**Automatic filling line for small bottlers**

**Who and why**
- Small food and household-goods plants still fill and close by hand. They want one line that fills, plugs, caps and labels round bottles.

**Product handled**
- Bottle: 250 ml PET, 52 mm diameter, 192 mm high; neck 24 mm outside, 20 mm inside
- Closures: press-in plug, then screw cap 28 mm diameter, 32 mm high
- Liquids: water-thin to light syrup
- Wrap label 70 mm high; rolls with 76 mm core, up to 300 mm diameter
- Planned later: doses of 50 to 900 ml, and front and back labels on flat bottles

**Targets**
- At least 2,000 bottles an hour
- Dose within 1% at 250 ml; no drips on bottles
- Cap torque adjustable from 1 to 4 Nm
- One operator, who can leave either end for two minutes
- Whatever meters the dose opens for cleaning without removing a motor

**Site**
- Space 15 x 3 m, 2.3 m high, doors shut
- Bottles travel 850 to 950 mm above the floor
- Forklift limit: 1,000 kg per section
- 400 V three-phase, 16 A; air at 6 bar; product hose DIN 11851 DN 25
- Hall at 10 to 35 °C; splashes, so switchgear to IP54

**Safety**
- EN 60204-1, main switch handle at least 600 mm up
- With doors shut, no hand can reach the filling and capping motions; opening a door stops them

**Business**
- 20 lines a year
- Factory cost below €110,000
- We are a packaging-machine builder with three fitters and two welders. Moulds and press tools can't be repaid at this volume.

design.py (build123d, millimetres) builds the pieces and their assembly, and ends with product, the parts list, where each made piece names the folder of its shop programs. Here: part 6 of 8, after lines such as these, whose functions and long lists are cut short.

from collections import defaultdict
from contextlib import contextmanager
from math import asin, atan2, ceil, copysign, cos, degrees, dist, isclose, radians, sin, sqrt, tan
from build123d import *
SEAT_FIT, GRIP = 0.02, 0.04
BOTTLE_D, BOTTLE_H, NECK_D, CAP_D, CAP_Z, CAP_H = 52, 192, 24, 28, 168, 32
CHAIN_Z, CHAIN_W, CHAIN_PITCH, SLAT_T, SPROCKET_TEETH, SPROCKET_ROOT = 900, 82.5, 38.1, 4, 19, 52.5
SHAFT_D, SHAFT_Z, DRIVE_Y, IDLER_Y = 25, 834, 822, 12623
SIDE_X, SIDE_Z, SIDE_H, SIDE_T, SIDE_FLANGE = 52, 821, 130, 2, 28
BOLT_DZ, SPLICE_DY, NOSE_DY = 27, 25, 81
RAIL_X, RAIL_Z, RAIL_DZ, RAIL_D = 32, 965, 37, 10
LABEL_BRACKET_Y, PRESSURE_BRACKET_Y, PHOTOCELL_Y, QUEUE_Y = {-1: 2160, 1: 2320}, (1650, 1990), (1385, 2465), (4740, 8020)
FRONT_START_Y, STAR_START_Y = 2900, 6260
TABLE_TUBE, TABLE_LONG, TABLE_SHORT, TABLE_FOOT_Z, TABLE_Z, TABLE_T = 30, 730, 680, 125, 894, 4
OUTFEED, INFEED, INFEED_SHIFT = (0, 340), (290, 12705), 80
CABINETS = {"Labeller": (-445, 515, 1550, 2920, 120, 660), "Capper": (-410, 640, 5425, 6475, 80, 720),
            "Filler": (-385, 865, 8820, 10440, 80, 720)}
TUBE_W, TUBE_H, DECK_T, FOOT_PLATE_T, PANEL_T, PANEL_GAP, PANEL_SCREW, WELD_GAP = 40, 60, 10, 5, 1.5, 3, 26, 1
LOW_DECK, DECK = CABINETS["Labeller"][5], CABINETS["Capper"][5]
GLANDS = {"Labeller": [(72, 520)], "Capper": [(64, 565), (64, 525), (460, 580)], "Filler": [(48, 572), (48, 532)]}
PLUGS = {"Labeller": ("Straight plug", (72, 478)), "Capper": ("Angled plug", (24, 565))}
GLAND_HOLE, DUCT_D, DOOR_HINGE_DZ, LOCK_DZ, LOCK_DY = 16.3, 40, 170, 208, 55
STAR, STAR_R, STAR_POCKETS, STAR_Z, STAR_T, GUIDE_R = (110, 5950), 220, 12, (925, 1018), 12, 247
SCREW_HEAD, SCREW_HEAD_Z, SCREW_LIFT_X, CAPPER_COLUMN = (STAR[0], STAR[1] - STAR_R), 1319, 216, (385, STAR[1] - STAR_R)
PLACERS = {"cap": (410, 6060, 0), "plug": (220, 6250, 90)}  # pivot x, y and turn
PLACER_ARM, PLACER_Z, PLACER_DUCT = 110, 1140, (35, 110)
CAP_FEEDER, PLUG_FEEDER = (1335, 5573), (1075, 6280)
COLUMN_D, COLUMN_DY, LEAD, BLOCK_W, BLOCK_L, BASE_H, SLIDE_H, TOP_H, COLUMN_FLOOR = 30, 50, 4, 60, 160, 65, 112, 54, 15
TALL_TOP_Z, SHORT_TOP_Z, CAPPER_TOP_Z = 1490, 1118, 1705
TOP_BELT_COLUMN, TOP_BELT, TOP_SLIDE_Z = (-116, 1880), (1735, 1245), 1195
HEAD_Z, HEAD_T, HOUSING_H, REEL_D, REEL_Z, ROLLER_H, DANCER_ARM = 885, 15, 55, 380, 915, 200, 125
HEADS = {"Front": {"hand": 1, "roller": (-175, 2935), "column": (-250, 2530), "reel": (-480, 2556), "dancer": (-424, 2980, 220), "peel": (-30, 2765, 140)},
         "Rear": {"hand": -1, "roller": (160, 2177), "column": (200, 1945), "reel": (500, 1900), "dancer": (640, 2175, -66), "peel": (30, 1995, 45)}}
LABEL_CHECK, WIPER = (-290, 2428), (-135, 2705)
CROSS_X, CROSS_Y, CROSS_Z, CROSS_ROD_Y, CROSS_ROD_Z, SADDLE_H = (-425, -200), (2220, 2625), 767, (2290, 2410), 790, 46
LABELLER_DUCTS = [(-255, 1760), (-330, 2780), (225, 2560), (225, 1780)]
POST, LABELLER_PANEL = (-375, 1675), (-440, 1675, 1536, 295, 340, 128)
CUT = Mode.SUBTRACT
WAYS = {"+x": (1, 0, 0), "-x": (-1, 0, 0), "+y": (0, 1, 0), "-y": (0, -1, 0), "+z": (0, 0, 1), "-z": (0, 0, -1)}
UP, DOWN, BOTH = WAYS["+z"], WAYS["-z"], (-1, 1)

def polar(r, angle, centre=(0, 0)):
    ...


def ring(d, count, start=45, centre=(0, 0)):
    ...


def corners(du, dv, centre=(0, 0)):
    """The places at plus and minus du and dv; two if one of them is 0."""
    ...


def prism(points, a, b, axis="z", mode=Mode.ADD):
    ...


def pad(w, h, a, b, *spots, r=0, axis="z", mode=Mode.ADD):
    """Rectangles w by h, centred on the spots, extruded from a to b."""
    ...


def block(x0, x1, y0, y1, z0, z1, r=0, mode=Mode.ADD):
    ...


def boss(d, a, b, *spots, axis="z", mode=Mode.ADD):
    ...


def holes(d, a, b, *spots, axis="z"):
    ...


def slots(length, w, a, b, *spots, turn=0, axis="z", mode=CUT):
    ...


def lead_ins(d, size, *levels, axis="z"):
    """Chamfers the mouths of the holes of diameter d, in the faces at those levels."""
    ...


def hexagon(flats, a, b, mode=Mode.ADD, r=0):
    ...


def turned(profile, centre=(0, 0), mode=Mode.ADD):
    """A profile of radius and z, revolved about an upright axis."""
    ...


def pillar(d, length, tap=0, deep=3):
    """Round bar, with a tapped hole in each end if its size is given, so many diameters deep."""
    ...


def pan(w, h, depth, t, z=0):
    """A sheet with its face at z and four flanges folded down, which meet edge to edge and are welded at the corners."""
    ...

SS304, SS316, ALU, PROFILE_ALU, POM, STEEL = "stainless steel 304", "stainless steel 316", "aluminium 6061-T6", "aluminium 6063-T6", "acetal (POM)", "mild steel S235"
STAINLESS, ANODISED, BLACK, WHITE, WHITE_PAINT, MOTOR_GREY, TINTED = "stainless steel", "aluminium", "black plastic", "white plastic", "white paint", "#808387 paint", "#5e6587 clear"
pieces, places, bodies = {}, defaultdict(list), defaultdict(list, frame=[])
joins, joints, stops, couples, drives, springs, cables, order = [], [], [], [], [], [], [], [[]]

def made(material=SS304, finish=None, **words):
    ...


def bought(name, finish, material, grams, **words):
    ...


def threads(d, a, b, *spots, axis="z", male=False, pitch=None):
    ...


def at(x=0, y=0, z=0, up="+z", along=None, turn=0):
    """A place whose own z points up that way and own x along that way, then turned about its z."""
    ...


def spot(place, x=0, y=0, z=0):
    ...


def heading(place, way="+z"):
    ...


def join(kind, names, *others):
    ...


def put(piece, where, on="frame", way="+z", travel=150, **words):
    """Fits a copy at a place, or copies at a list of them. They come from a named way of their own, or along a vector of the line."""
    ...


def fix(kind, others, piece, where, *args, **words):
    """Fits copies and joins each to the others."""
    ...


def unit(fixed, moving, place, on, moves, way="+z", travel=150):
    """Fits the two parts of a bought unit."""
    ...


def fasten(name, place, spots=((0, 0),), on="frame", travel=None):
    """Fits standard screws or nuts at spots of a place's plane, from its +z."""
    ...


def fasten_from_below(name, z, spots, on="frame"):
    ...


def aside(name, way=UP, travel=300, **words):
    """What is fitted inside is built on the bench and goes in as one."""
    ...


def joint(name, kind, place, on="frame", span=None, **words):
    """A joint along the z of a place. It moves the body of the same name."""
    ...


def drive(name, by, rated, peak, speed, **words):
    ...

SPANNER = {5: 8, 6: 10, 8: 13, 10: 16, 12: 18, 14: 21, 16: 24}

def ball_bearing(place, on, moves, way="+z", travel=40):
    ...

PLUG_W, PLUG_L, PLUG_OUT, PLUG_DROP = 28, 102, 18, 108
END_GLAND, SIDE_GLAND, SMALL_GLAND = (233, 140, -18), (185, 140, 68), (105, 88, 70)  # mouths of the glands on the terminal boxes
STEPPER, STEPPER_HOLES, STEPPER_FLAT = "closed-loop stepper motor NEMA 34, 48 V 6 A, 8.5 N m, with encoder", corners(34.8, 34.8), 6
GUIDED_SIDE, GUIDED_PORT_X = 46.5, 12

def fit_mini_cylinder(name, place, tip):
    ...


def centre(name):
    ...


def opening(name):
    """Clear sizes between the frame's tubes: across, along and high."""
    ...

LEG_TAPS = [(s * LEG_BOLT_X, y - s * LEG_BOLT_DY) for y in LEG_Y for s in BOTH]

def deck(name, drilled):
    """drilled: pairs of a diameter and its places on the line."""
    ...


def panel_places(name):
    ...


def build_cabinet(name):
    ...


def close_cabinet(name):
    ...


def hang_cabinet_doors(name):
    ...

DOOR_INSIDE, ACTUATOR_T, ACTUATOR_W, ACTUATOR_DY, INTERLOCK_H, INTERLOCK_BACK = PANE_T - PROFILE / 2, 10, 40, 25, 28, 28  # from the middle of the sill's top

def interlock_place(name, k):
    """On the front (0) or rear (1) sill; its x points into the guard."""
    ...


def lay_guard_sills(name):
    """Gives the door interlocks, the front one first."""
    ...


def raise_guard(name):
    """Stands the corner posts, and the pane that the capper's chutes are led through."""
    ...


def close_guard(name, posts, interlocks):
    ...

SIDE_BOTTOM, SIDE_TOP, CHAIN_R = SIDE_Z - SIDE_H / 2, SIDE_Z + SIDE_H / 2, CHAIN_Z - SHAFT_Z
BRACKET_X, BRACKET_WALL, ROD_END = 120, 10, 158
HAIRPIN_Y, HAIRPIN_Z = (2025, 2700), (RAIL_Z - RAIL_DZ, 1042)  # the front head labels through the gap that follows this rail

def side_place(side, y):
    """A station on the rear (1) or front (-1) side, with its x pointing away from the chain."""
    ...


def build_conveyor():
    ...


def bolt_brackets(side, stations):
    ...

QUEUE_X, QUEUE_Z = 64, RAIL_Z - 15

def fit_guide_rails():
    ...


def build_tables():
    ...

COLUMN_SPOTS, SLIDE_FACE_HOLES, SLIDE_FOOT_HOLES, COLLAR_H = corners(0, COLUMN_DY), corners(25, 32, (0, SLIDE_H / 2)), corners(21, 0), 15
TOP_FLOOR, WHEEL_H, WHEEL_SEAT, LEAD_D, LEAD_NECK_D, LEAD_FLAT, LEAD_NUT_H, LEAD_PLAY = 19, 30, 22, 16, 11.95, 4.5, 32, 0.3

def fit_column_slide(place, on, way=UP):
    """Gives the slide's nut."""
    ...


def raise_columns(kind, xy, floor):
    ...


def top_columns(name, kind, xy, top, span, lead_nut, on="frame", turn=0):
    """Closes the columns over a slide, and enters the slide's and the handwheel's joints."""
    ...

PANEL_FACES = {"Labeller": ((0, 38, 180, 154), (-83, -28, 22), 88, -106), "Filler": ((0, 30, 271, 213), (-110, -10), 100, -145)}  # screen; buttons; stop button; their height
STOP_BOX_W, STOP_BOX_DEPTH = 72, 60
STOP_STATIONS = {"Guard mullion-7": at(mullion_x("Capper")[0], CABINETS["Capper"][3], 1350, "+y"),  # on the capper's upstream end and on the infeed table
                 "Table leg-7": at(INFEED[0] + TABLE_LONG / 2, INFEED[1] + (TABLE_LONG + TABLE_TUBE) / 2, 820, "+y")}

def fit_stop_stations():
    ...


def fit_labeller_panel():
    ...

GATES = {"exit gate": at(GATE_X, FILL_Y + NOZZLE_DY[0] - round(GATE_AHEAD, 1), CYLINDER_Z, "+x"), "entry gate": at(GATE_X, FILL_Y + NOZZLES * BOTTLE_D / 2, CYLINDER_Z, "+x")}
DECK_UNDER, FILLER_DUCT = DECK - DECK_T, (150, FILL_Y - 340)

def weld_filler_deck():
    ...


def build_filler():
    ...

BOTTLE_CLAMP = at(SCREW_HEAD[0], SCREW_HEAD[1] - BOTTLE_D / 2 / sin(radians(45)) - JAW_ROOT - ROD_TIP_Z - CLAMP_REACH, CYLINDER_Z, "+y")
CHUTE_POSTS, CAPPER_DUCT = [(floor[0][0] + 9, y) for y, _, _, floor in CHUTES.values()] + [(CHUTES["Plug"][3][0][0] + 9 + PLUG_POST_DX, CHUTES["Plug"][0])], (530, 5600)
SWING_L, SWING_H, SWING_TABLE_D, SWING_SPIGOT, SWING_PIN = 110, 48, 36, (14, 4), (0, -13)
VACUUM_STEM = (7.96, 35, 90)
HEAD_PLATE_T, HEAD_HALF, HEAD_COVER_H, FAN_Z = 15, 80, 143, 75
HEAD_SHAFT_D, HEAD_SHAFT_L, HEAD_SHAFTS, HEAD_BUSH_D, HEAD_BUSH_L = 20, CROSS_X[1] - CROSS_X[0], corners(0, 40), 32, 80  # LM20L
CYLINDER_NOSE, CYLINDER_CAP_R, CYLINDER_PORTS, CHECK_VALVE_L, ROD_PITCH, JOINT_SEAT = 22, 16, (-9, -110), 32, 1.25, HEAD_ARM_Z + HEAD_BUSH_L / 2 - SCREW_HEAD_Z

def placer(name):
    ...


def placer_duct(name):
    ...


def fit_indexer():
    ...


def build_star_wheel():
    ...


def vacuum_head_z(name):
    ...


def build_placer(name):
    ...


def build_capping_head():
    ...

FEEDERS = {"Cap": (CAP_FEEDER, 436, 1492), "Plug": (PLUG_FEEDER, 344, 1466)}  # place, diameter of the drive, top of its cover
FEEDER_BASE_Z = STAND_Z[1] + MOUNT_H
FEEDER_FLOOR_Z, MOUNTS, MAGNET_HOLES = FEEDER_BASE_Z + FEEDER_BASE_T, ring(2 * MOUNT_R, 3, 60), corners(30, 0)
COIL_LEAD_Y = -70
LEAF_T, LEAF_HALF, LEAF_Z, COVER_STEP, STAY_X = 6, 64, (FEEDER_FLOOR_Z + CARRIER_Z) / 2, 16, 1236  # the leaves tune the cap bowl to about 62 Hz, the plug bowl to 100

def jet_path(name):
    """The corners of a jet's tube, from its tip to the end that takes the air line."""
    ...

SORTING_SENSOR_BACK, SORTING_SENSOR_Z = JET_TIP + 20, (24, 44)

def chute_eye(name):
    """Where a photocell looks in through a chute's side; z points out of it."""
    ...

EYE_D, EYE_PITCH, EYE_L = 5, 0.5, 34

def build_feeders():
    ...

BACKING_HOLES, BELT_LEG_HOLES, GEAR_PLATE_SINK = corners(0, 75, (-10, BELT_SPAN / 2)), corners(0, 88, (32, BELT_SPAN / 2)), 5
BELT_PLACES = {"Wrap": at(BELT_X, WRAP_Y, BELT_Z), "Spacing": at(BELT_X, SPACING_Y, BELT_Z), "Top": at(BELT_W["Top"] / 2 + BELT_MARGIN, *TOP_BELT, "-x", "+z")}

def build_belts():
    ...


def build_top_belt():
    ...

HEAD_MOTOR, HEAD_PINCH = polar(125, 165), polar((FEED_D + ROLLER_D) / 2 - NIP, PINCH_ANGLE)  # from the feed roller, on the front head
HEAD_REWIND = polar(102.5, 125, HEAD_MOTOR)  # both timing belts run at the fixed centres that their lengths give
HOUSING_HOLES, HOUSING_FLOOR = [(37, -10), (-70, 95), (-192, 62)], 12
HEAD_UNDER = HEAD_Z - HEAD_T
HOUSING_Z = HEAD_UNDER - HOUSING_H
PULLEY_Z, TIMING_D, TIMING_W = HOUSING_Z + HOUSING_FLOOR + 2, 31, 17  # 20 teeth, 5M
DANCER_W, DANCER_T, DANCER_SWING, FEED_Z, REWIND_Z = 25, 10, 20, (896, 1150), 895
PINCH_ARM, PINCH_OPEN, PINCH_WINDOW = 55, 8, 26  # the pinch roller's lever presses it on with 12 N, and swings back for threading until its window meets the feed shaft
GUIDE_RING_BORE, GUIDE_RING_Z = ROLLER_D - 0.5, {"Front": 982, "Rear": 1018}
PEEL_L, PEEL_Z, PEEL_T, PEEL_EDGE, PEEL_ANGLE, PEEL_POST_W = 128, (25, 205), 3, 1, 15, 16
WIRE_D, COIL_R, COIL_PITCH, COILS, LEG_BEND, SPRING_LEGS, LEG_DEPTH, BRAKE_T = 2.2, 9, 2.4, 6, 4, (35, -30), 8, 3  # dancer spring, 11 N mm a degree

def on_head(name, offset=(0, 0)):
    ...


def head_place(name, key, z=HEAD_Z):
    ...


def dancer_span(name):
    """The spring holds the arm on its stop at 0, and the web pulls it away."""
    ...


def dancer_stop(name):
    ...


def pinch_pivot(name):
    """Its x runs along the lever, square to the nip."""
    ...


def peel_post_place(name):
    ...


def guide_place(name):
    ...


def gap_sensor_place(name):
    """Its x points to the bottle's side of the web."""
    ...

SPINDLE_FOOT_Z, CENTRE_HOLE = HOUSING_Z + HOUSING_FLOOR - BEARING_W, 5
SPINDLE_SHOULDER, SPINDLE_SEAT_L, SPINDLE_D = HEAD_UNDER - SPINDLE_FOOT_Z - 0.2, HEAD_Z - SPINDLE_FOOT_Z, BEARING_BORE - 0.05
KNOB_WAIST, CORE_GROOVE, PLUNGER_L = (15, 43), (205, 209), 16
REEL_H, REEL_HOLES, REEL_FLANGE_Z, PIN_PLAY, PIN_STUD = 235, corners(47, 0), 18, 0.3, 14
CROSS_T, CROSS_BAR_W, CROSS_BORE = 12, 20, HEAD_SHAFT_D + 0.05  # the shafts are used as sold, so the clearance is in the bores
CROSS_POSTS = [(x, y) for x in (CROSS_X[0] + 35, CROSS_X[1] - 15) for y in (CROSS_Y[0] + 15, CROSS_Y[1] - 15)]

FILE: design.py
@made(ALU)
def make_cross_slide_saddle():
    rods = [y - HEADS["Front"]["column"][1] for y in CROSS_ROD_Y]
    with BuildPart() as p:
        block(-BLOCK_W / 2, BLOCK_W / 2, rods[0] - 25, BLOCK_L / 2, 0, SADDLE_H, r=4)
        holes(CROSS_BORE, -BLOCK_W / 2, BLOCK_W / 2, *[(y, CROSS_ROD_Z - CROSS_Z) for y in rods], axis="x")
        holes(8, CROSS_ROD_Z - CROSS_Z, SADDLE_H, (0, rods[0]))
        holes(COLUMN_D, TOP_FLOOR, SADDLE_H, *COLUMN_SPOTS)
        holes(11, 0, TOP_FLOOR, *COLUMN_SPOTS)
        holes(18, 0, 10, *COLUMN_SPOTS)
        lead_ins(COLUMN_D, 1, SADDLE_H)
    return p.part


@bought("star knob 40 with screw M8 x 20", BLACK, "PA6", 35, threads=threads(8, 0, 20, male=True))
def make_lock_knob():
    with BuildPart() as p:
        turned([(0, 0), (3.5, 0), (4, 0.5), (4, 20), (8, 20), (9, 32), (20, 36), (20, 46, 3), (0, 46)])
        holes(14, 30, 46, *ring(46, 6))
    return p.part


SENSOR_ROD, SENSOR_ROD_L, SENSOR_ROD_Z, SENSOR_Z = (SIDE_X + 18, -22), 250, (790, 818), (1026, 976)


@bought("polyamide side clamp for a rod of 10", BLACK, "PA6-GF30", 35)
def make_sensor_clamp():
    with BuildPart() as p:
        block(SIDE_X, SIDE_X + 30, -36, 14, -14, 14, r=5)
        holes(10, -14, 14, SENSOR_ROD)
        holes(9, SIDE_X, SIDE_X + 30, axis="x")
        holes(15, SIDE_X + BRACKET_WALL, SIDE_X + 30, axis="x")
    return p.part


@made()
def make_sensor_rod():
    return pillar(10, SENSOR_ROD_L)


@bought("photocell M18 24 V for clear bottles, with rod clamp", "#1f6fd0 plastic", "PBT-GF30", 80)
def make_photocell():
    with BuildPart() as p:
        block(-12, 12, -12, 34, -13, 13, r=4)
        boss(18, -34, 22, (20, 0), axis="x")
        holes(10, -13, 13)
    return p.part


@bought("cross clamp for two rods of 10, with clamp screws", ANODISED, ALU, 50)
def make_cross_clamp():
    reach = RAIL_X - SENSOR_ROD[0]
    with BuildPart() as p:
        block(reach - 3, 12, -10, 10, -11, 11, r=2)
        holes(10 - GRIP, -11, 11)
        holes(RAIL_D - GRIP, -10, 10, (reach, 0), axis="y")
    return p.part


@made()
def make_labeller_deck():
    legs = [tuple(spot(BELT_PLACES[name], *s)[:2]) for name in ("Wrap", "Spacing") for s in BELT_LEG_HOLES]
    return deck("Labeller", [(9, legs + corners(0, 47, POST)), (8, LEG_TAPS), (11, corners(0, COLUMN_DY, TOP_BELT_COLUMN) + corners(0, COLUMN_DY, HEADS["Rear"]["column"])),
                             (DUCT_D, [POST, *LABELLER_DUCTS])])


def fit_photocells():
    for up, y, foot, z in zip(("+z", "-z"), PHOTOCELL_Y, SENSOR_ROD_Z, SENSOR_Z):
        place = side_place(-1, y)
        clamp = put("Sensor clamp", place * Pos(0, 0, SIDE_Z + BOLT_DZ), way="+x")
        bolt_brackets(-1, [y])
        rod = fix("clamp", clamp, "Sensor rod", place * Pos(*SENSOR_ROD, foot))
        fix("clamp", rod, "Photocell", place * at(*SENSOR_ROD, z, up), way=UP)
    fix("clamp", rod, "Cross clamp", place * Pos(*SENSOR_ROD, HAIRPIN_Z[1]))


def weld_cross_slide():
    bed = fix("weld", fix("weld", "Labeller deck-1", "Cross slide post", [at(*s, LOW_DECK) for s in CROSS_POSTS]), "Cross slide bed", at(z=CROSS_Z))
    fix("weld", bed, "Cross slide bar", [at(CROSS_X[0]), at(CROSS_X[1] - CROSS_BAR_W)])


def build_cross_slide():
    cross, (x, y) = "front head cross slide", HEADS["Front"]["column"]
    with aside("saddle"):
        put("Cross slide saddle", at(x, y, CROSS_Z), cross)
        posts = put("Short column", [at(x, y + dy, CROSS_Z + TOP_FLOOR) for _, dy in COLUMN_SPOTS], cross)
        fasten("Cap screw M10x25", at(x, y, CROSS_Z + 10, "-z"), COLUMN_SPOTS, cross)
    rods = put("Guide shaft", [at(CROSS_X[1], rod, CROSS_ROD_Z, "-x") for rod in CROSS_ROD_Y], travel=250)
    fasten("Set screw M8x10", at(CROSS_X[0] + CROSS_BAR_W / 2, 0, CROSS_ROD_Z + HEAD_SHAFT_D / 2 + 10), [(0, rod) for rod in CROSS_ROD_Y])
    knob = put("Lock knob", at(x, CROSS_ROD_Y[0], CROSS_ROD_Z + HEAD_SHAFT_D / 2), cross)
    joint(cross, "slide", at(x, CROSS_ROD_Y[1], CROSS_ROD_Z, "-x"), span=(0, CROSS_X[1] - CROSS_X[0] - 2 * CROSS_BAR_W - BLOCK_W), holds_by=[knob, rods[0]])
    return cross, posts


def fit_web_roller(name, place, on):
    roller = put("Web roller", place, name)
    put("Roller pin", place, on, travel=ROLLER_H + 30)
    joint(name, "hinge", place, on)
    return roller


def fit_pinch_lever(name, head, shaft):
    lever, pivot, hand = f"{name.lower()} pinch lever", pinch_pivot(name), HEADS[name]["hand"]
    arm = put("Pinch lever", pivot if hand > 0 else pivot * at(z=DANCER_T, up="-z"), lever, UP, 400)
    spring = put("Rear dancer spring" if name == "Front" else "Front dancer spring", pivot, head)  # wound the other way than its head's dancer spring
    springs.append({"copy": spring, "from": [head, spot(pivot, SPRING_LEGS[1], hand * COIL_R, -LEG_DEPTH)], "to": [lever, spot(pivot, SPRING_LEGS[0], hand * COIL_R, DANCER_T - LEG_DEPTH)]})
    put("Dancer pin", pivot, head)
    joint(lever, "hinge", pivot, head, sorted((0, -hand * PINCH_OPEN)))
    stops.append({"joint": lever, "at": -hand * PINCH_OPEN, "between": [arm, shaft]})
    return lever


def build_head_drive(name, head):
    side = name.lower()
    rotor, motor_axis = f"{side} label motor", at(*on_head(name, HEAD_MOTOR))
    housing = put(f"{name} head housing", at(*on_head(name), HOUSING_Z), head)
    motor = unit("Stepper", "Stepper shaft", face := motor_axis * at(z=HOUSING_Z, up="-z"), head, rotor)
    fasten("Cap screw M6x25", face * Pos(0, 0, 10), STEPPER_HOLES, head, 130)
    driver = fix("clamp", motor[1], "Motor pulley", motor_axis * Pos(0, 0, PULLEY_Z), rotor)
    joint(rotor, "hinge", motor_axis * Pos(0, 0, HOUSING_Z), head)
    drive(rotor, motor, 4, 8.5, 1440)
    shafts = {}
    for k, (part, offset) in enumerate((("Feed", (0, 0)), ("Rewind", HEAD_REWIND))):
        body, axis, z = f"{side} {part.lower()}", at(*on_head(name, offset)), PULLEY_Z + k * TIMING_W
        rings = ball_bearing(axis * Pos(0, 0, SPINDLE_FOOT_Z), head, body)
        join("press", rings[0], housing)
        shaft = fix("press", rings[1], f"{part} shaft", axis * Pos(0, 0, SPINDLE_FOOT_Z), body)
        pulley = fix("clamp", shaft, "Timing pulley", axis * Pos(0, 0, z), body, travel=400)
        run = axis.position - motor_axis.position
        belt = put(f"{part} belt", motor_axis * at(z=z, turn=degrees(atan2(run.Y, run.X))), head, travel=400)
        joint(body, "hinge", axis * Pos(0, 0, HEAD_UNDER), head)
        couples.append({"follows": body, "drive": rotor, "between": [driver, pulley], "belt": belt})
        shafts[body] = axis, shaft
    with aside(f"{side} head plate", travel=400):
        plate = put(f"{name} head plate", at(z=HEAD_Z), head)
        for body, (axis, shaft) in shafts.items():
            rings = ball_bearing(axis * Pos(0, 0, HEAD_UNDER), head, body, "-z")
            join("press", rings[0], plate)
            join("press", rings[1], shaft)
    (feed, (axis, shaft)), (rewind, (winder, _)) = shafts.items()
    lever = fit_pinch_lever(name, head, shaft)
    roller = fix("glue", shaft, "Feed roller", axis * Pos(0, 0, FEED_Z[0]), feed, travel=400)
    pinch = f"{side} pinch roller"
    couples.append({"follows": pinch, "drive": feed, "between": [fit_web_roller(pinch, at(*on_head(name, HEAD_PINCH), HEAD_Z + DANCER_T), lever), roller], "friction": True})
    put("Feed knob", axis * Pos(0, 0, FEED_Z[1] + 6), feed)
    fasten("Set screw M8x10", axis * at(SPINDLE_D / 2 + 10, 0, FEED_Z[1] + 30, "+x"), on=feed, travel=35)
    put("Rewind spindle", winder * Pos(0, 0, REWIND_Z), rewind)
    put("Slip plunger", winder * at(SPINDLE_D / 2 + PLUNGER_L, 0, REWIND_Z + 14, "+x"), rewind, travel=40)


def build_head(name):
    side, xy = name.lower(), HEADS[name]["column"]
    head, reel, dancer = f"{side} head height", f"{side} reel", f"{side} dancer"
    if name == "Front":
        (on, posts), kind, top, lift = build_cross_slide(), "Short", SHORT_TOP_Z, SHORT_TOP_Z - TOP_H - SLIDE_H - HEAD_Z
    else:
        on, posts, kind, top, lift = "frame", raise_columns("Tall", xy, LOW_DECK), "Tall", TALL_TOP_Z, 100
    first = len(joints)
    fix("clamp", posts[0], "Stop collar", at(xy[0], xy[1] - COLUMN_DY, HEAD_UNDER - COLLAR_H), on, travel=700)
    with aside(f"{side} head", travel=700):
        build_head_drive(name, head)
        fasten_from_below("Cap screw M6x65", HOUSING_Z, [on_head(name, s) for s in HOUSING_HOLES], head)
        lead_nut = fit_column_slide(at(*xy, HEAD_Z), head)
        with aside(f"{side} peel plate"):
            blade = head_place(name, "peel") * at(z=sum(PEEL_Z) / 2, up="-y" if name == "Front" else "+y", along="+x")
            fix("weld", put("Peel post", peel := peel_post_place(name), head), "Peel plate", blade, head, "-z")
        fasten_from_below("Button screw M8x35", HEAD_UNDER, [*corners(21, 0, xy), spot(peel)[:2]], head)
        put("Gap sensor", gap_sensor_place(name), head)
        if name == "Front":
            put("Label check sensor", at(*LABEL_CHECK, HEAD_Z), head)
            put("Label wiper", at(*WIPER, HEAD_Z), head)
        fit_web_roller(f"{side} guide roller", guide_place(name), head)
        arm = put("Dancer arm", pivot := head_place(name, "dancer"), dancer)
        spring, y = put(f"{name} dancer spring", pivot, head), -HEADS[name]["hand"] * COIL_R
        springs.append({"copy": spring, "from": [head, spot(pivot, SPRING_LEGS[1], y, -LEG_DEPTH)], "to": [dancer, spot(pivot, SPRING_LEGS[0], y, DANCER_T - LEG_DEPTH)]})
        put("Dancer pin", pivot, head)
        joint(dancer, "hinge", pivot, head, dancer_span(name))
        screws = fasten("Cap screw M6x25", at(*dancer_stop(name), HEAD_Z), on=head)
        stops.extend({"joint": dancer, "at": end, "between": [arm, *screws]} for end in dancer_span(name))
        roller = fit_web_roller(f"{dancer} roller", tip := pivot * Pos(DANCER_ARM, 0, DANCER_T), dancer)
        fix("press", roller, "Web guide ring", at(*spot(tip)[:2], GUIDE_RING_Z[name]), f"{dancer} roller")
        fix("glue", f"{name} head plate-1", "Reel brake", hub := head_place(name, "reel"), head)
        with aside(reel):
            put("Reel hub", hub, reel)
            disc = put("Reel disc", head_place(name, "reel", REEL_Z), reel, travel=250)
            fasten("Countersunk screw M5x16", head_place(name, "reel", REEL_Z + 4), REEL_HOLES, reel)
        put("Reel pin", hub, head, travel=REEL_H + 30)
        joint(reel, "hinge", hub, head)
    fix("rests", disc, f"{name} label roll", head_place(name, "reel", REEL_Z + 4), reel, travel=250)
    if name == "Rear":
        put("Label web", at(z=REEL_Z + 4), head, in_place="threaded")
        fix("clamp", posts[0], "Stop collar", at(xy[0], xy[1] - COLUMN_DY, HEAD_Z + SLIDE_H + lift), travel=500)
    top_columns(head, kind, xy, top, (0, lift), lead_nut, on, -100 * (name == "Front"))
    joints[first:] = joints[-2:] + joints[first:-2]


# ---------------------------------------------------------------- switchgear

SWITCH_DEPTH, DIN_RAIL_L, ENTRY_DZ, ENTRY_W = 190, 920, -150, 30  # a tray and its doors shed the drives' 150 W at about 12 K, without a fan
DEVICES = {"Circuit breaker": (54, 85, 70), "Contactor": (45, 86, 95), "Safety relay": (45, 100, 115), "Control supply": (60, 125, 125), "Stepper supply": (85, 125, 128),
           "Controller": (150, 90, 80), "Terminal strip": (120, 60, 48), "Inverter": (68, 142, 128), "Servo drive": (60, 170, 170), "Stepper drive": (48, 150, 98),
           "Feeder controller": (74, 150, 110), "Valve island": (185, 100, 70)}  # width, height, depth
SWITCHGEAR = {"Filler": {"breaker": "Circuit breaker", "contactor": "Contactor", "infeed disc": "Inverter", "Dosing": "Servo drive", "Lift": "Servo drive", "supply": "Control supply",
                         "safety relay": "Safety relay", "controller": "Controller", "terminals": "Terminal strip", "valves": "Valve island"},
              "Capper": {"valves": "Valve island", "controller": "Controller", "terminals": "Terminal strip", "breaker": "Circuit breaker", "plug bowl": "Feeder controller",
                         "cap bowl": "Feeder controller", "star wheel": "Inverter", "supply": "Stepper supply", "spindle": "Stepper drive"},
              "Labeller": {**dict.fromkeys(("conveyor", "collection disc", "top belt", "wrap belt", "spacing belt"), "Inverter"), "breaker": "Circuit breaker", "terminals": "Terminal strip",
                           "controller": "Controller", "supply": "Stepper supply", "rear head": "Stepper drive", "front head": "Stepper drive"}}
INLET_SPOTS = {"Main switch": (450, 170), "Air unit": (-450, 120)}  # on the filler's rear panel
INLET_TURNS = {"Main switch": -90, "Air unit": 0}  # the switch stands over its inlet, more than 600 above the floor (EN 60204-1)


def tray_place(name):
    """The back of a cabinet's switch tray, with z toward its door or panel and y up."""
    (x0, x1), (_, y, z) = CABINETS[name][:2], centre(name)
    return at(x1 - TUBE_W - SWITCH_DEPTH, y, z, "+x") if name == "Labeller" else at(x0 + TUBE_W + SWITCH_DEPTH, y, z, "-x")


def rail_row(name):
    """Where the middle of each device lies along the rail."""
    widths = [DEVICES[piece][0] for piece in SWITCHGEAR[name].values()]
    gap = (DIN_RAIL_L - sum(widths)) / len(widths)
    return {use: sum(widths[:k]) + (k + 0.5) * gap + (widths[k] - DIN_RAIL_L) / 2 for k, use in enumerate(SWITCHGEAR[name])}


def switch_tray(name):
    with BuildPart() as p:
        pan(opening(name)[1] + 20, opening(name)[2] + 46, SWITCH_DEPTH, PANEL_T)
        pad(DIN_RAIL_L, ENTRY_W, -PANEL_T, 0, (0, -ENTRY_DZ), r=6, mode=CUT)
    return p.part


@bought("push-in cable entry strip 920 x 30 with sealing lips", "black rubber", "rubber EPDM", 160)
def make_cable_entry_strip():
    with BuildPart() as p:
        pad(DIN_RAIL_L + 1, ENTRY_W + 1, -6, 0, r=6.5)  # the tray's slot squeezes this wall by a sixth
        pad(DIN_RAIL_L + 10, ENTRY_W + 10, 0, 3, r=11)
        pad(DIN_RAIL_L - 5, ENTRY_W - 5, -6, 2, r=3.5, mode=CUT)
        slots(DIN_RAIL_L - 8, 0.4, 2, 3)  # its lips close round the cables
    return p.part


@made()
def make_filler_switch_tray():
    return switch_tray("Filler")


@made()
def make_capper_switch_tray():
    return switch_tray("Capper")


@made()
def make_labeller_switch_tray():
    return switch_tray("Labeller")


@bought("stainless top-hat rail 35 x 7.5, 920 long", STAINLESS, SS304, 340)
def make_device_rail():
    half = [(13.5, 0), (13.5, 6.5), (17.5, 6.5), (17.5, 7.5), (12.5, 7.5), (12.5, 1)]  # EN 60715
    with BuildPart() as p:
        prism(half + [(-u, v) for u, v in reversed(half)], -DIN_RAIL_L / 2, DIN_RAIL_L / 2, "x")
    return p.part


TRUNK_V, TRUNK_H, TRUNK_DEPTH, TRUNK_PITCH = 170, 60, 80, 20


@bought("slotted stainless trunking 60 x 80 x 920 with clip-on lid", STAINLESS, SS304, 1750)
def make_wiring_duct():
    count = DIN_RAIL_L // TRUNK_PITCH
    with BuildPart() as p:
        pad(DIN_RAIL_L, TRUNK_H, 0, TRUNK_DEPTH)
        pad(DIN_RAIL_L, TRUNK_H - 2, 1, TRUNK_DEPTH - 1, mode=CUT)
        pad(12, 4, 15, TRUNK_DEPTH - 6, *[((k - (count - 1) / 2) * TRUNK_PITCH, -TRUNK_H / 2) for k in range(count)], mode=CUT)
    return p.part


def rail_device(piece, ways=0, fins=False):
    w, h, depth = DEVICES[piece]
    with BuildPart() as p:
        pad(w, h, 4, depth - 16, r=1)
        pad(w, h - 36, depth - 16, depth, r=1)
        prism([(18, 4), (16.7, 6.5), (17.5, 6.5), (17.5, 7.5), (-17.5, 7.5), (-17.5, 6.5), (-16.7, 6.5), (-18, 4)], -w, w, "x", CUT)  # snaps over the rail's lips
        if ways:
            holes(4.5, depth - 22, depth, *[(w * ((k + 0.5) / ways - 0.5), s * (h / 2 - 9)) for k in range(ways) for s in BOTH])
        if fins:
            pad(4, h, 14, 44, *[(8 * k, 0) for k in range(-2, 3)], mode=CUT)
            pad(w - 20, 16, depth - 1, depth, (0, h / 2 - 36), mode=CUT)
    return p.part

def switchgear(name, grams, finish="#c9cacc plastic"):
    return bought(f"{name}, with rail clip", finish, "PC-ABS", grams)


@switchgear("circuit breaker, three poles, 400 V 16 A", 340)
def make_circuit_breaker():
    return rail_device("Circuit breaker", 3)


@switchgear("contactor 400 V 7.5 kW with mirror contact, coil 24 V", 380, BLACK)
def make_contactor():
    return rail_device("Contactor", 4)


@switchgear("safety relay 24 V, two channels, with feedback loop and instant and delayed outputs", 330, "#e3c21c plastic")
def make_safety_relay():
    return rail_device("Safety relay", 6)


@switchgear("power supply 400 V to 24 V 10 A", 900)
def make_control_supply():
    return rail_device("Control supply", 4, True)


@switchgear("power supply 400 V to 48 V 10 A", 1400)
def make_stepper_supply():
    return rail_device("Stepper supply", 4, True)


@switchgear("programmable controller 24 V 12 W, 24 inputs, 16 outputs", 520, "#55585e plastic")
def make_controller():
    return rail_device("Controller", 20)


@switchgear("double-deck terminal strip, 40 ways with earth, 500 V 24 A", 220, "grey plastic")
def make_terminal_strip():
    return rail_device("Terminal strip", 20)


@switchgear("frequency inverter 400 V 0.4 kW with safe torque off", 900, "#38393c plastic")
def make_inverter():
    return rail_device("Inverter", 6, True)


@switchgear("servo drive 400 V 1.5 kW with safe torque off", 1600, "#38393c plastic")
def make_servo_drive():
    return rail_device("Servo drive", 6, True)


@switchgear("closed-loop stepper drive 48 V 6 A with torque limit and safe torque off", 570, BLACK)
def make_stepper_drive():
    return rail_device("Stepper drive", 6, True)


@switchgear("feeder controller 230 V 3 A, 30 to 120 Hz", 850)
def make_feeder_controller():
    return rail_device("Feeder controller", 4, True)


@switchgear("valve island 24 V 8 W, ten places for 5/2 valves and ejectors", 1280, "#55585e plastic")
def make_valve_island():
    return rail_device("Valve island", 10)


@bought("appliance inlet CEE 400 V 16 A with lockable main switch and panel clamp", "#b9bcc0 plastic", "PA6", 650)
def make_main_switch():
    with BuildPart() as p:
        pad(170, 90, 0, 60, r=8)
        boss(32, -14, 0)
        boss(62, 60, 100, (42, 0))
        holes(57, 64, 100, (42, 0))
        boss(5, 64, 96, *ring(26.5, 5, -90, (42, 0)))
        boss(56, 60, 72, (-42, 0))
        pad(14, 62, 72, 92, (-42, 0), r=5)
    return p.part


@bought("air unit G1/4 with lockable valve, filter-regulator, gauge, dump valve 24 V and panel clamp", "#55585e plastic", "PA6-GF30", 700, threads=threads(13.16, 75, 62.5, (0, 28), axis="x", pitch=1.337))
def make_air_unit():
    with BuildPart() as p:
        pad(150, 50, 0, 54, r=4)
        boss(32, -14, 0)
        boss(42, -120, 70, (0, 28), axis="y")
        boss(40, 54, 76)
        holes(13.16, 62.5, 75, (0, 28), axis="x")  # G1/4
    return p.part


@bought("earth stud M6 x 16 for welding, with lug, lock washer and nut", STAINLESS, SS304, 8)
def make_earth_stud():
    with BuildPart() as p:
        boss(18, 0, 3)
        hexagon(SPANNER[6], 3, 8)
        boss(6, 8, 16)
    return p.part


def earth_spot(name):
    return rail_row(name)["terminals"] - 45, 95


def fit_switchgear(name):
    back, out = tray_place(name) * Pos(0, 0, PANEL_T), heading(tray_place(name))[0]
    fix("weld", f"{name} switch tray-1", "Earth stud", back * Pos(*earth_spot(name)))
    rail = fix("weld", f"{name} switch tray-1", "Device rail", back)
    fix("weld", f"{name} switch tray-1", "Wiring duct", back * Pos(0, TRUNK_V), path=[[30 * out, 0, 0], [0, 0, -TRUNK_H], [230 * out, 0, 0]])
    fix("press", f"{name} switch tray-1", "Cable entry strip", back * Pos(0, ENTRY_DZ), travel=260)
    for use, u in rail_row(name).items():
        fix("snap", rail, SWITCHGEAR[name][use], back * Pos(u, 0), travel=260)


# ---------------------------------------------------------------- the line

RUNNING_BOTTLE_Y, BOTTLE_RUN = (1584, 1421, 1245, 856, 765, 711), 170
COLLECTED = [(0, 622), (-12, 556), (-40, 470), (-62, 410), *[polar(282, 214 + 11 * k, OUTFEED) for k in range(6)], *[polar(226, 217 + 14 * k, OUTFEED) for k in range(4)]]


LOTS = {"Running": [(0, y, CHAIN_Z if y > DRIVE_Y else TABLE_Z + TABLE_T) for y in RUNNING_BOTTLE_Y], "Collected": [(x, y, TABLE_Z + TABLE_T) for x, y in COLLECTED]}
BOTTLE_PROFILE = [(0, 0), (BOTTLE_D / 2, 0, 4), (BOTTLE_D / 2, 160, 9), (NECK_D / 2, 164, 2), (NECK_D / 2, BOTTLE_H), (NECK_D / 2 - 2, BOTTLE_H), (NECK_D / 2 - 2, 163),
                  (BOTTLE_D / 2 - 1, 159, 8), (BOTTLE_D / 2 - 1, 1.5, 3), (0, 1.5)]
CAP_PROFILE = [(NECK_D / 2, 0), (CAP_D / 2, 0), (CAP_D / 2, CAP_H - 4, 4), (4, CAP_H), (0, CAP_H), (0, BOTTLE_H - CAP_Z), (NECK_D / 2, BOTTLE_H - CAP_Z)]
LABEL_PROFILE, LABEL_Z = [(BOTTLE_D / 2, 0), (BOTTLE_D / 2 + 0.3, 0), (BOTTLE_D / 2 + 0.3, 70), (BOTTLE_D / 2, 70)], 45


def lot(name, section, lift=0):
    with BuildPart() as p:
        for x, y, floor in LOTS[name]:
            turned([(r, floor + lift + z, *corner) for r, z, *corner in section], (x, y))
    return p.part


def bottles(name):
    return bought(f"{len(LOTS[name])} round PET bottles 250 ml, neck 24", "clear", "PET", 24 * len(LOTS[name]), prop=True)


def caps(name):
    return bought(f"{len(LOTS[name])} screw caps 24", BLACK, "PP", 4 * len(LOTS[name]), prop=True)


def labels(name):
    return bought(f"{len(LOTS[name])} self-adhesive wrap labels 70 high", "#e3d23c plastic", "PET", len(LOTS[name]), prop=True, flexible=True)


@bottles("Running")
def make_running_bottles():
    return lot("Running", BOTTLE_PROFILE)


@caps("Running")
def make_running_caps():
    return lot("Running", CAP_PROFILE, CAP_Z)


@labels("Running")
def make_running_labels():
    return lot("Running", LABEL_PROFILE, LABEL_Z)


@bottles("Collected")
def make_collected_bottles():
    return lot("Collected", BOTTLE_PROFILE)


@caps("Collected")
def make_collected_caps():
    return lot("Collected", CAP_PROFILE, CAP_Z)


@labels("Collected")
def make_collected_labels():
    return lot("Collected", LABEL_PROFILE, LABEL_Z)


def stand_bottles():
    for name, on in (("Running", "running bottles"), ("Collected", "collection disc")):
        with aside(f"{name.lower()} bottles"):
            standing = put(f"{name} bottles", at(), on)
            fix("press", standing, f"{name} caps", at(), on)
            fix("glue", standing, f"{name} labels", at(), on, in_place="wound")
    join("rests", standing, "Table disc-1")
    joint("running bottles", "slide", at(0, RUNNING_BOTTLE_Y[0], CHAIN_Z, "-y"), span=(0, BOTTLE_RUN), lifts_off=True, holds_by="load", after={"collection disc": 60})


def build_line():
    for name in ("Filler", "Capper", "Labeller"):
        build_cabinet(name)
    weld_filler_deck()
    weld_cross_slide()
    for name, ducts in (("Filler", [FILLER_DUCT]), ("Capper", [CAPPER_DUCT, *map(placer_duct, PLACERS)]), ("Labeller", LABELLER_DUCTS)):
        fix("press", f"{name} deck-1", "Deck grommet", [at(*s, CABINETS[name][5]) for s in ducts])
    for name in CABINETS:
        fit_switchgear(name)
    fit_indexer()
    for name in ("Filler", "Capper"):
        hang_cabinet_doors(name)
    interlocks = {name: lay_guard_sills(name) for name in ("Filler", "Capper")}
    build_conveyor()
    fit_photocells()
    fit_guide_rails()
    build_tables()
    build_belts()
    for name, place in GATES.items():
        fit_mini_cylinder(name, place, "Gate pin")
    stand_bottles()
    build_filler()
    build_star_wheel()
    fit_mini_cylinder("bottle clamp", BOTTLE_CLAMP, "Bottle clamp pad")
    posts = {name: raise_guard(name) for name in interlocks}
    build_feeders()
    for name in PLACERS:
        build_placer(name)
    build_capping_head()
    for name in HEADS:
        build_head(name)
    build_top_belt()
    fit_labeller_panel()
    for name in posts:
        close_guard(name, posts[name], interlocks[name])
    fit_stop_stations()
    for name in CABINETS:
        close_cabinet(name)
    for piece, s in INLET_SPOTS.items():
        fix("clamp", "Filler side panel-1", piece, panel_places("Filler")[2] * at(*s, turn=INLET_TURNS[piece]))


# ---------------------------------------------------------------- cables and hoses

MOTOR_CABLE, GREY_CABLE, BLACK_CABLE, AIR_TUBE, HOSE = "#1c2740 rubber", "#77797c rubber", "black rubber", "#1f6fd0 plastic", "#5a606c plastic"
CONTROL_CABLE_D, SAFETY_CABLE = 12, "#e3c21c plastic"


def cable(d, finish, *stations):
    """A station is a point, then its way and the body that it moves with, if they are given."""
    points, through = [Vector(*s[:3]) for s in stations], []
    for k, (x, y, z, *words) in enumerate(stations):
        chords = [(b - a).normalized() for a, b in zip(points, points[1:])][max(k - 1, 0):k + 1]
        way = next((WAYS[w] for w in words if w in WAYS), sum(chords, Vector()).normalized())
        through.append([next((w for w in words if w not in WAYS), "frame"), [x, y, z], [round(v, 3) for v in way]])
    cables.append({"d": d, "finish": finish, "through": through})


terminals_used = defaultdict(int)


def terminal(name, use, side):
    """The next free terminal on a device's lower (-1) or upper (1) side, in its tray's coordinates."""
    w, h, depth = DEVICES[SWITCHGEAR[name][use]]
    terminals_used[name, use, side] += 1
    return rail_row(name)[use] - w / 2 + terminals_used[name, use, side] * (10.5 if side < 0 else 5), side * h / 2, depth - 24


def to_device(name, use):
    """Through the slot in the tray's back to the underside of a device."""
    place, (u, v, out) = tray_place(name), terminal(name, use, -1)
    inward = "+x" if name == "Labeller" else "-x"
    return (*spot(place, u, ENTRY_DZ, -8), inward), (*spot(place, u, v, out), "+z")


def backward(stations):
    return [(x, y, z, way.translate(str.maketrans("+-", "-+"))) for x, y, z, way in reversed(stations)]


def through_gland(name, k, use):
    (x, z), y = GLANDS[name][k], CABINETS[name][2]
    return (x, y - 28, z, "+y"), (x, y + 20, z, "+y"), *to_device(name, use)


def to_plug(name, finish, use):
    """Wires a cabinet's socket to a device, and gives the station at which a cable enters its plug."""
    (piece, (x, z)), y = PLUGS[name], CABINETS[name][2]
    cable(10, finish, (x, y + 10, z, "+y"), *to_device(name, use))
    return (x, y - PLUG_L, z, "+y") if piece == "Straight plug" else (x, y - PLUG_OUT, z - PLUG_DROP, "+z")


def down_duct(xy, k, use, r=12):
    """k: which of the six places at the radius r in the deck's hole, or None for its middle."""
    name = next(name for name, sizes in CABINETS.items() if sizes[2] < xy[1] < sizes[3])
    (x, y), z = xy if k is None else polar(r, 60 * k, xy), CABINETS[name][5]
    return (x, y, z + 14, "-z"), (x, y, z - 20, "-z"), *to_device(name, use)


def link(name, source, *users, d=6, finish=BLACK_CABLE):
    """From the top of one device, along the wiring duct, to the tops of others."""
    place, mouth = tray_place(name), TRUNK_V - TRUNK_H / 2
    for k, use in enumerate(users):
        a, b = terminal(name, source, 1), terminal(name, use, 1)
        start, end = ((u // TRUNK_PITCH + 0.5) * TRUNK_PITCH for u, _, _ in (a, b))
        bend, depth = copysign(3 * d, end - start), TRUNK_DEPTH - 12 - d * k
        run = (start + bend, end - bend) if abs(end - start) > 8 * d else ((start + end) / 2,)
        along = "+y" if spot(place, end)[1] > spot(place, start)[1] else "-y"
        cable(d, finish, (*spot(place, *a), "+z"), (*spot(place, start, mouth, depth), "+z"), *[(*spot(place, u, mouth + 6 * d, depth), along) for u in run],
              (*spot(place, end, mouth, depth), "-z"), (*spot(place, *b), "-z"))


def earth(name):
    u, v, out = terminal(name, "terminals", 1)
    cable(4, "#9db82c plastic", (*spot(tray_place(name), u, v, out), "+z"), spot(tray_place(name), *earth_spot(name), PANEL_T + 4))


def wire_buttons(name, face):
    (u, v, _, h), buttons, stop, low = PANEL_FACES[name]
    for x in (*buttons, stop):
        cable(4, GREY_CABLE, spot(face, x, low, -45), spot(face, 0.7 * x, low + 35, -62), spot(face, u + x / 2, v - h / 2 + 20, -40))


def from_coil(xy):
    x, y = xy[0], xy[1] + COIL_LEAD_Y
    return (x, xy[1] - 43, FEEDER_FLOOR_Z + 60, "-y"), (x, y, FEEDER_FLOOR_Z, "-z"), (x, y, FEEDER_BASE_Z, "-z"), (x - 30, y, FEEDER_BASE_Z - 20, "-x")


def from_stop_station(carrier):
    place = STOP_STATIONS[carrier]
    return (*spot(place, 0, -11, 25), "-z"), (*spot(place, 0, -STOP_BOX_W, 25), "-z")


def wire_labeller():
    post, front, rear, wrap = LABELLER_DUCTS
    conveyor, disc = (spot(place, *gland) for place, gland in zip(places["Big gearmotor"], (SIDE_GLAND, END_GLAND)))
    spacing, top = (spot(place, SMALL_GLAND[0], -SMALL_GLAND[1], SMALL_GLAND[2]) for place in places["Left small gearmotor"])
    earth("Labeller")
    wire_buttons("Labeller", at(*LABELLER_PANEL[:3], "-x"))
    link("Labeller", "terminals", "breaker", "controller")
    link("Labeller", "breaker", "conveyor", "collection disc", "top belt", "wrap belt", "spacing belt", "supply")
    link("Labeller", "supply", "rear head", "front head")
    link("Labeller", "terminals", "conveyor", "collection disc", "top belt", "wrap belt", "spacing belt", "rear head", "front head", d=4, finish=SAFETY_CABLE)  # safe torque off
    link("Labeller", "controller", "conveyor", "collection disc", "top belt", "wrap belt", "spacing belt", "rear head", "front head", d=4, finish=GREY_CABLE)
    cable(10, MOTOR_CABLE, (*conveyor, "-x"), (2, 700, 570), (68, 800, 397), (90, 950, 140), (62, 1025, 6), (80, 1200, 145), (93, 1330, 362), *through_gland("Labeller", 0, "conveyor"))
    cable(10, MOTOR_CABLE, (*disc, "+y"), (-136, 638, 700), (-112, 662, 590), (-50, 780, 483), (21, 1020, 393), (72, 1230, 395), to_plug("Labeller", MOTOR_CABLE, "collection disc"))
    cable(9, BLACK_CABLE, (*top, "-y", "top belt height"), (-190, 1612, 1300, "top belt height"), (-203, 1628, 1215, "top belt height"), (-225, 1682, 1046), (-250, 1748, 900), *down_duct(post, 0, "top belt"))
    cable(9, BLACK_CABLE, (*spot(places["Small gearmotor"][0], *SMALL_GLAND), "+y"), (190, 1780, 1210), (230, 1785, 950), *down_duct(wrap, 0, "wrap belt"))
    cable(9, BLACK_CABLE, (*spacing, "+x"), (250, 2690, 1050), *down_duct(rear, 0, "spacing belt"))
    cable(9, GREY_CABLE, (-92, PHOTOCELL_Y[0] + 2, SENSOR_Z[0], "-x"), (-135, 1435, 1015), (-200, 1573, 977), (-255, 1733, 915), *down_duct(post, 3, "terminals"))
    cable(5, GREY_CABLE, (-92, PHOTOCELL_Y[1] + 42, SENSOR_Z[1], "-x"), (-125, 2510, 920, "-z"), (-130, 2520, 780), (-160, 2690, 730), *down_duct(front, 5, "terminals"))
    cable(4, GREY_CABLE, (-QUEUE_X, FRONT_START_Y, QUEUE_Z, "-z"), (-QUEUE_X - 8, FRONT_START_Y, 800, "-z"), (-220, 2790, 715), *down_duct(front, 1, "terminals"))
    front_motor, rear_motor = (at(*on_head(name, HEAD_MOTOR)) for name in HEADS)
    for k, (d, reach) in enumerate(((9, -480), (7, -445))):  # label motors and their encoders
        cable(d, BLACK_CABLE, (*spot(front_motor, -43, 0, 790 - 35 * k), "-x", "front head height"), (reach, 2940, 825 - 35 * k, "-y", "front head height"), (-405, 2835, 765 - 20 * k), *down_duct(front, k + 2, "front head"))
        cable(d, BLACK_CABLE, (*spot(rear_motor, 0, 43, 790 - 35 * k), "+y", "rear head height"), (285, 2400, 785 - 35 * k, "rear head height"), (245, 2510, 790 - 35 * k), *down_duct(rear, k + 3, "rear head"))
    cable(4, BLACK_CABLE, *[(*spot(gap_sensor_place("Front"), x, 0, 22), "front head height") for x in (10, 55)], (-88, 2930, 880, "-z", "front head height"), (-100, 2915, 790), (-240, 2810, 720), *down_duct(front, 0, "terminals"))
    cable(7, BLACK_CABLE, (*LABEL_CHECK, HEAD_Z + 90, "+z", "front head height"), (-225, 2432, 995, "+x", "front head height"), (-125, 2570, 1005, "front head height"), (-30, 2590, 1145), (110, 2560, 1195), (240, 2570, 1080), *down_duct(rear, 2, "terminals"))
    cable(4, BLACK_CABLE, *[(*spot(gap_sensor_place("Rear"), x, 0, 22), "rear head height") for x in (10, 65)], (76, 2175, 880, "-z", "rear head height"), (95, 2230, 750), (190, 2480, 730), *down_duct(rear, 5, "terminals"))
    cable(10, GREY_CABLE, (LABELLER_PANEL[0] + 40, POST[1], LABELLER_PANEL[2], "+x"), (*POST, 1400, "-z"), *down_duct(POST, None, "terminals"))


def wire_capper():
    (sensor, _), under, ducts = QUEUE_Y, SIDE_BOTTOM - 14, {name: placer_duct(name) for name in PLACERS}
    earth("Capper")
    link("Capper", "terminals", "breaker", "controller")
    link("Capper", "breaker", "plug bowl", "cap bowl", "star wheel", "supply")
    link("Capper", "supply", "spindle")
    link("Capper", "terminals", "star wheel", "spindle", d=4, finish=SAFETY_CABLE)  # safe torque off
    link("Capper", "controller", "valves", "plug bowl", "cap bowl", "star wheel", "spindle", d=4, finish=GREY_CABLE)
    cable(7, BLACK_CABLE, (QUEUE_X, sensor + BOTTLE_D / 2, QUEUE_Z, "-z"), (62, sensor + 86, under), (-5, 5110, under), (25, 5320, 630), *through_gland("Capper", 0, "terminals"))
    cable(7, BLACK_CABLE, (-QUEUE_X, sensor, QUEUE_Z, "-z"), (-62, sensor + 20, under), (4, 4950, 640), (41, 5250, 524), *through_gland("Capper", 1, "terminals"))
    cable(10, GREY_CABLE, *backward(to_device("Labeller", "terminals")), (150, 2700, 90), (60, 3100, 5), (-140, 3700, 5), (-150, 4020, 5), (-235, 4300, 5), (-208, 4435, 5), (156, 4815, 5),
          (117, 5190, 12), (40, 5310, 120), (22, 5395, 310), to_plug("Capper", GREY_CABLE, "terminals"))
    cable(8, GREY_CABLE, *from_coil(CAP_FEEDER), (1125, 5480, 1215, "-x"), (1090, 5475, 1170, "-z"), (1085, 5470, 300, "-z"), (950, 5420, 5), (560, 5280, 30), (495, 5340, 213), (493, 5360, 530), *through_gland("Capper", 2, "cap bowl"))
    cable(8, GREY_CABLE, *from_coil(PLUG_FEEDER), (890, 6195, 1215, "-x"), (830, 6190, 1100, "-z"), (825, 6190, 150, "-z"), (660, 6170, 8, "-x"), (300, 6100, 150), *to_device("Capper", "plug bowl"))
    cable(9, BLACK_CABLE, (STAR[0] + 132, STAR[1] - 220, DECK_UNDER - 172, "-z"), *to_device("Capper", "star wheel"))
    cable(9, BLACK_CABLE, *[(SCREW_HEAD[0], SCREW_HEAD[1] + y, SCREW_HEAD_Z + FAN_Z, "+y", "capping stroke") for y in (43, 110)], (260, 5900, 1540, "capping height"), (480, 5850, 1350), (530, 5680, 950),
          *down_duct(CAPPER_DUCT, 0, "spindle"))  # hybrid cable for motor and encoder
    cable(4, GREY_CABLE, (STAR[0] - 90, STAR[1], DECK_UNDER - 140, "-x"), *to_device("Capper", "controller"))  # the indexer's dwell sensor
    behind = SIDE_X + CONTROL_CABLE_D / 2
    cable(CONTROL_CABLE_D, GREY_CABLE, *backward(down_duct(CAPPER_DUCT, None, "terminals")), (460, 5560, 800), (200, 5500, 790, "-x"), (85, 5420, 775, "-y"), (behind, 5200, 772, "-y"), (behind, 3150, 772, "-y"),
          (205, 2760, 775), *down_duct(LABELLER_DUCTS[2], None, "terminals"))  # control cable, behind the conveyor
    cable(6, GREY_CABLE, *from_stop_station("Guard mullion-7"), (-116, 6482, 1100, "-z"), (-116, 6478, 860, "-z"), (-105, 6400, 765), (-70, 6335, 738), (0, 6320, 738, "+x"), *down_duct(ducts["plug"], 3, "terminals", 6))
    cable(3, BLACK_CABLE, *[(*spot(at(*SCREW_HEAD, SCREW_HEAD_Z + FAN_Z), x, y), "capping stroke") for x, y in ((46, -66), (60, -20), (55, 50), (15, 56), (3, 72), (3, 110))],
          (260, 5890, 1532, "capping height"), (480, 5840, 1342), (520, 5680, 950), *down_duct(CAPPER_DUCT, 5, "terminals"))  # fan
    cable(5, GREY_CABLE, (*spot(interlock_place("Capper", 0), INTERLOCK_BACK, 0, 15), "+x"), (-250, 6270, 738), (0, 6300, 738), *down_duct(ducts["plug"], None, "terminals"))  # door interlock
    cable(4, GREY_CABLE, (QUEUE_X, STAR_START_Y, QUEUE_Z, "-z"), (QUEUE_X + 10, STAR_START_Y, 850), *down_duct(ducts["plug"], 5, "controller"))
    for name, k in (("Cap", 5), ("Plug", None)):  # chute sensors
        x, y, z = spot(chute_eye(name), z=EYE_L)
        cable(4, GREY_CABLE, (x, y, z, "-y"), (x, y - 25, z - 30, "-z"), (x - 10, (y + ducts["cap"][1]) / 2, 880), *down_duct(ducts["cap"], k, "terminals"))
    descents = {"Cap": [(STAY_X - 6, 5975, 1660, "-z"), (STAY_X - 6, 5972, 1200, "-z"), (1262, 5990, 1090, "-z"), (1262, 5990, 150, "-z"), (1120, 5990, 5, "-x"), (660, 5990, 5, "-x"), (300, 6000, 150)],
                "Plug": [(672, 6335, 1560, "-z"), (672, 6335, 150, "-z"), (570, 6320, 20, "-x"), (300, 6250, 150)]}
    for name, sensor in zip(FEEDERS, places["Sorting sensor"]):  # each sorter's air line and lead, tied together
        beside = [(x + 6, y + 6, *rest) for x, y, *rest in descents[name]]
        cable(6, AIR_TUBE, (*jet_path(name)[-1], "-x"), *descents[name], *to_device("Capper", "valves"))
        cable(4, GREY_CABLE, *[spot(sensor, SORTING_SENSOR_BACK + x, 0, sum(SORTING_SENSOR_Z) / 2) for x in (0, 30)], *beside, *to_device("Capper", "controller"))
    height, cylinder = "capping height", places["Capping cylinder"][0]
    check = cylinder * at(0, CYLINDER_CAP_R, CYLINDER_PORTS[0], "+y", "-x")
    top_port = spot(cylinder, 0, CYLINDER_CAP_R, CYLINDER_PORTS[1])
    cable(4, AIR_TUBE, (*spot(check, z=CHECK_VALVE_L), "+x", height), (*spot(cylinder, 0, 92, -60), "+z", height), (*top_port, "-x", height))  # the down stroke's air opens the check valve
    cable(4, GREY_CABLE, (*spot(cylinder, 0, 13.5, -75), "+x", height), (330, 5590, 1460, height), (500, 5590, 1115), *down_duct(CAPPER_DUCT, 2.5, "controller"))  # reed switches of the capping stroke
    cable(4, GREY_CABLE, (*spot(BOTTLE_CLAMP, -11, 0, -46), "+x"), (330, 5560, 900), *down_duct(CAPPER_DUCT, 3.5, "controller"))  # and of the bottle clamp
    for k, port in enumerate(((*spot(check, 22, 0, CHECK_VALVE_L / 2), "-y"), (*top_port, "+x"))):
        cable(6, AIR_TUBE, (*port, height), (330, 5590, 1420 + 70 * k, height), (500, 5590, 1100 + 30 * k), *down_duct(CAPPER_DUCT, k + 1, "valves"))
        cable(4, AIR_TUBE, (*spot(BOTTLE_CLAMP, -13.5, 0, -8 - 77 * k), "+x"), (330, 5570 - 20 * k, 900), *down_duct(CAPPER_DUCT, k + 3, "valves"))
    for name, duct in ducts.items():
        place, lift = placer(name), f"{name} placer lift"
        for k, (y, z, on) in enumerate(((GUIDED_SIDE, -110, "frame"), (SWING_L / 2, 30, lift))):  # reed switches of lift and swing
            cable(4, GREY_CABLE, (*spot(place, -12, y, PLACER_Z + z), on), (*spot(place, -8, 84 + 16 * k, PLACER_Z + z - 10), on), spot(place, 15, 108 + 14 * k, 920), *down_duct(duct, k, "controller", 6))
        for k, (y, z, on) in enumerate(((GUIDED_SIDE, -140, "frame"), (GUIDED_SIDE, -80, "frame"), (SWING_L / 2, 20, lift), (SWING_L / 2, 40, lift))):
            cable(6, AIR_TUBE, (*spot(place, GUIDED_PORT_X, y, PLACER_Z + z), on), (*spot(place, 14, 80 + 8 * k, PLACER_Z + z - 10), on), spot(place, 25, 105 + 7 * k, 920), *down_duct(duct, k, "valves"))
        cable(6, AIR_TUBE, (*spot(place, 0, -PLACER_ARM, vacuum_head_z(name) + VACUUM_STEM[2]), "+z", f"{name} placer swing"), (*spot(place, 0, 20, 1330), lift), spot(place, 30, 140, 1100), *down_duct(duct, 4, "valves"))
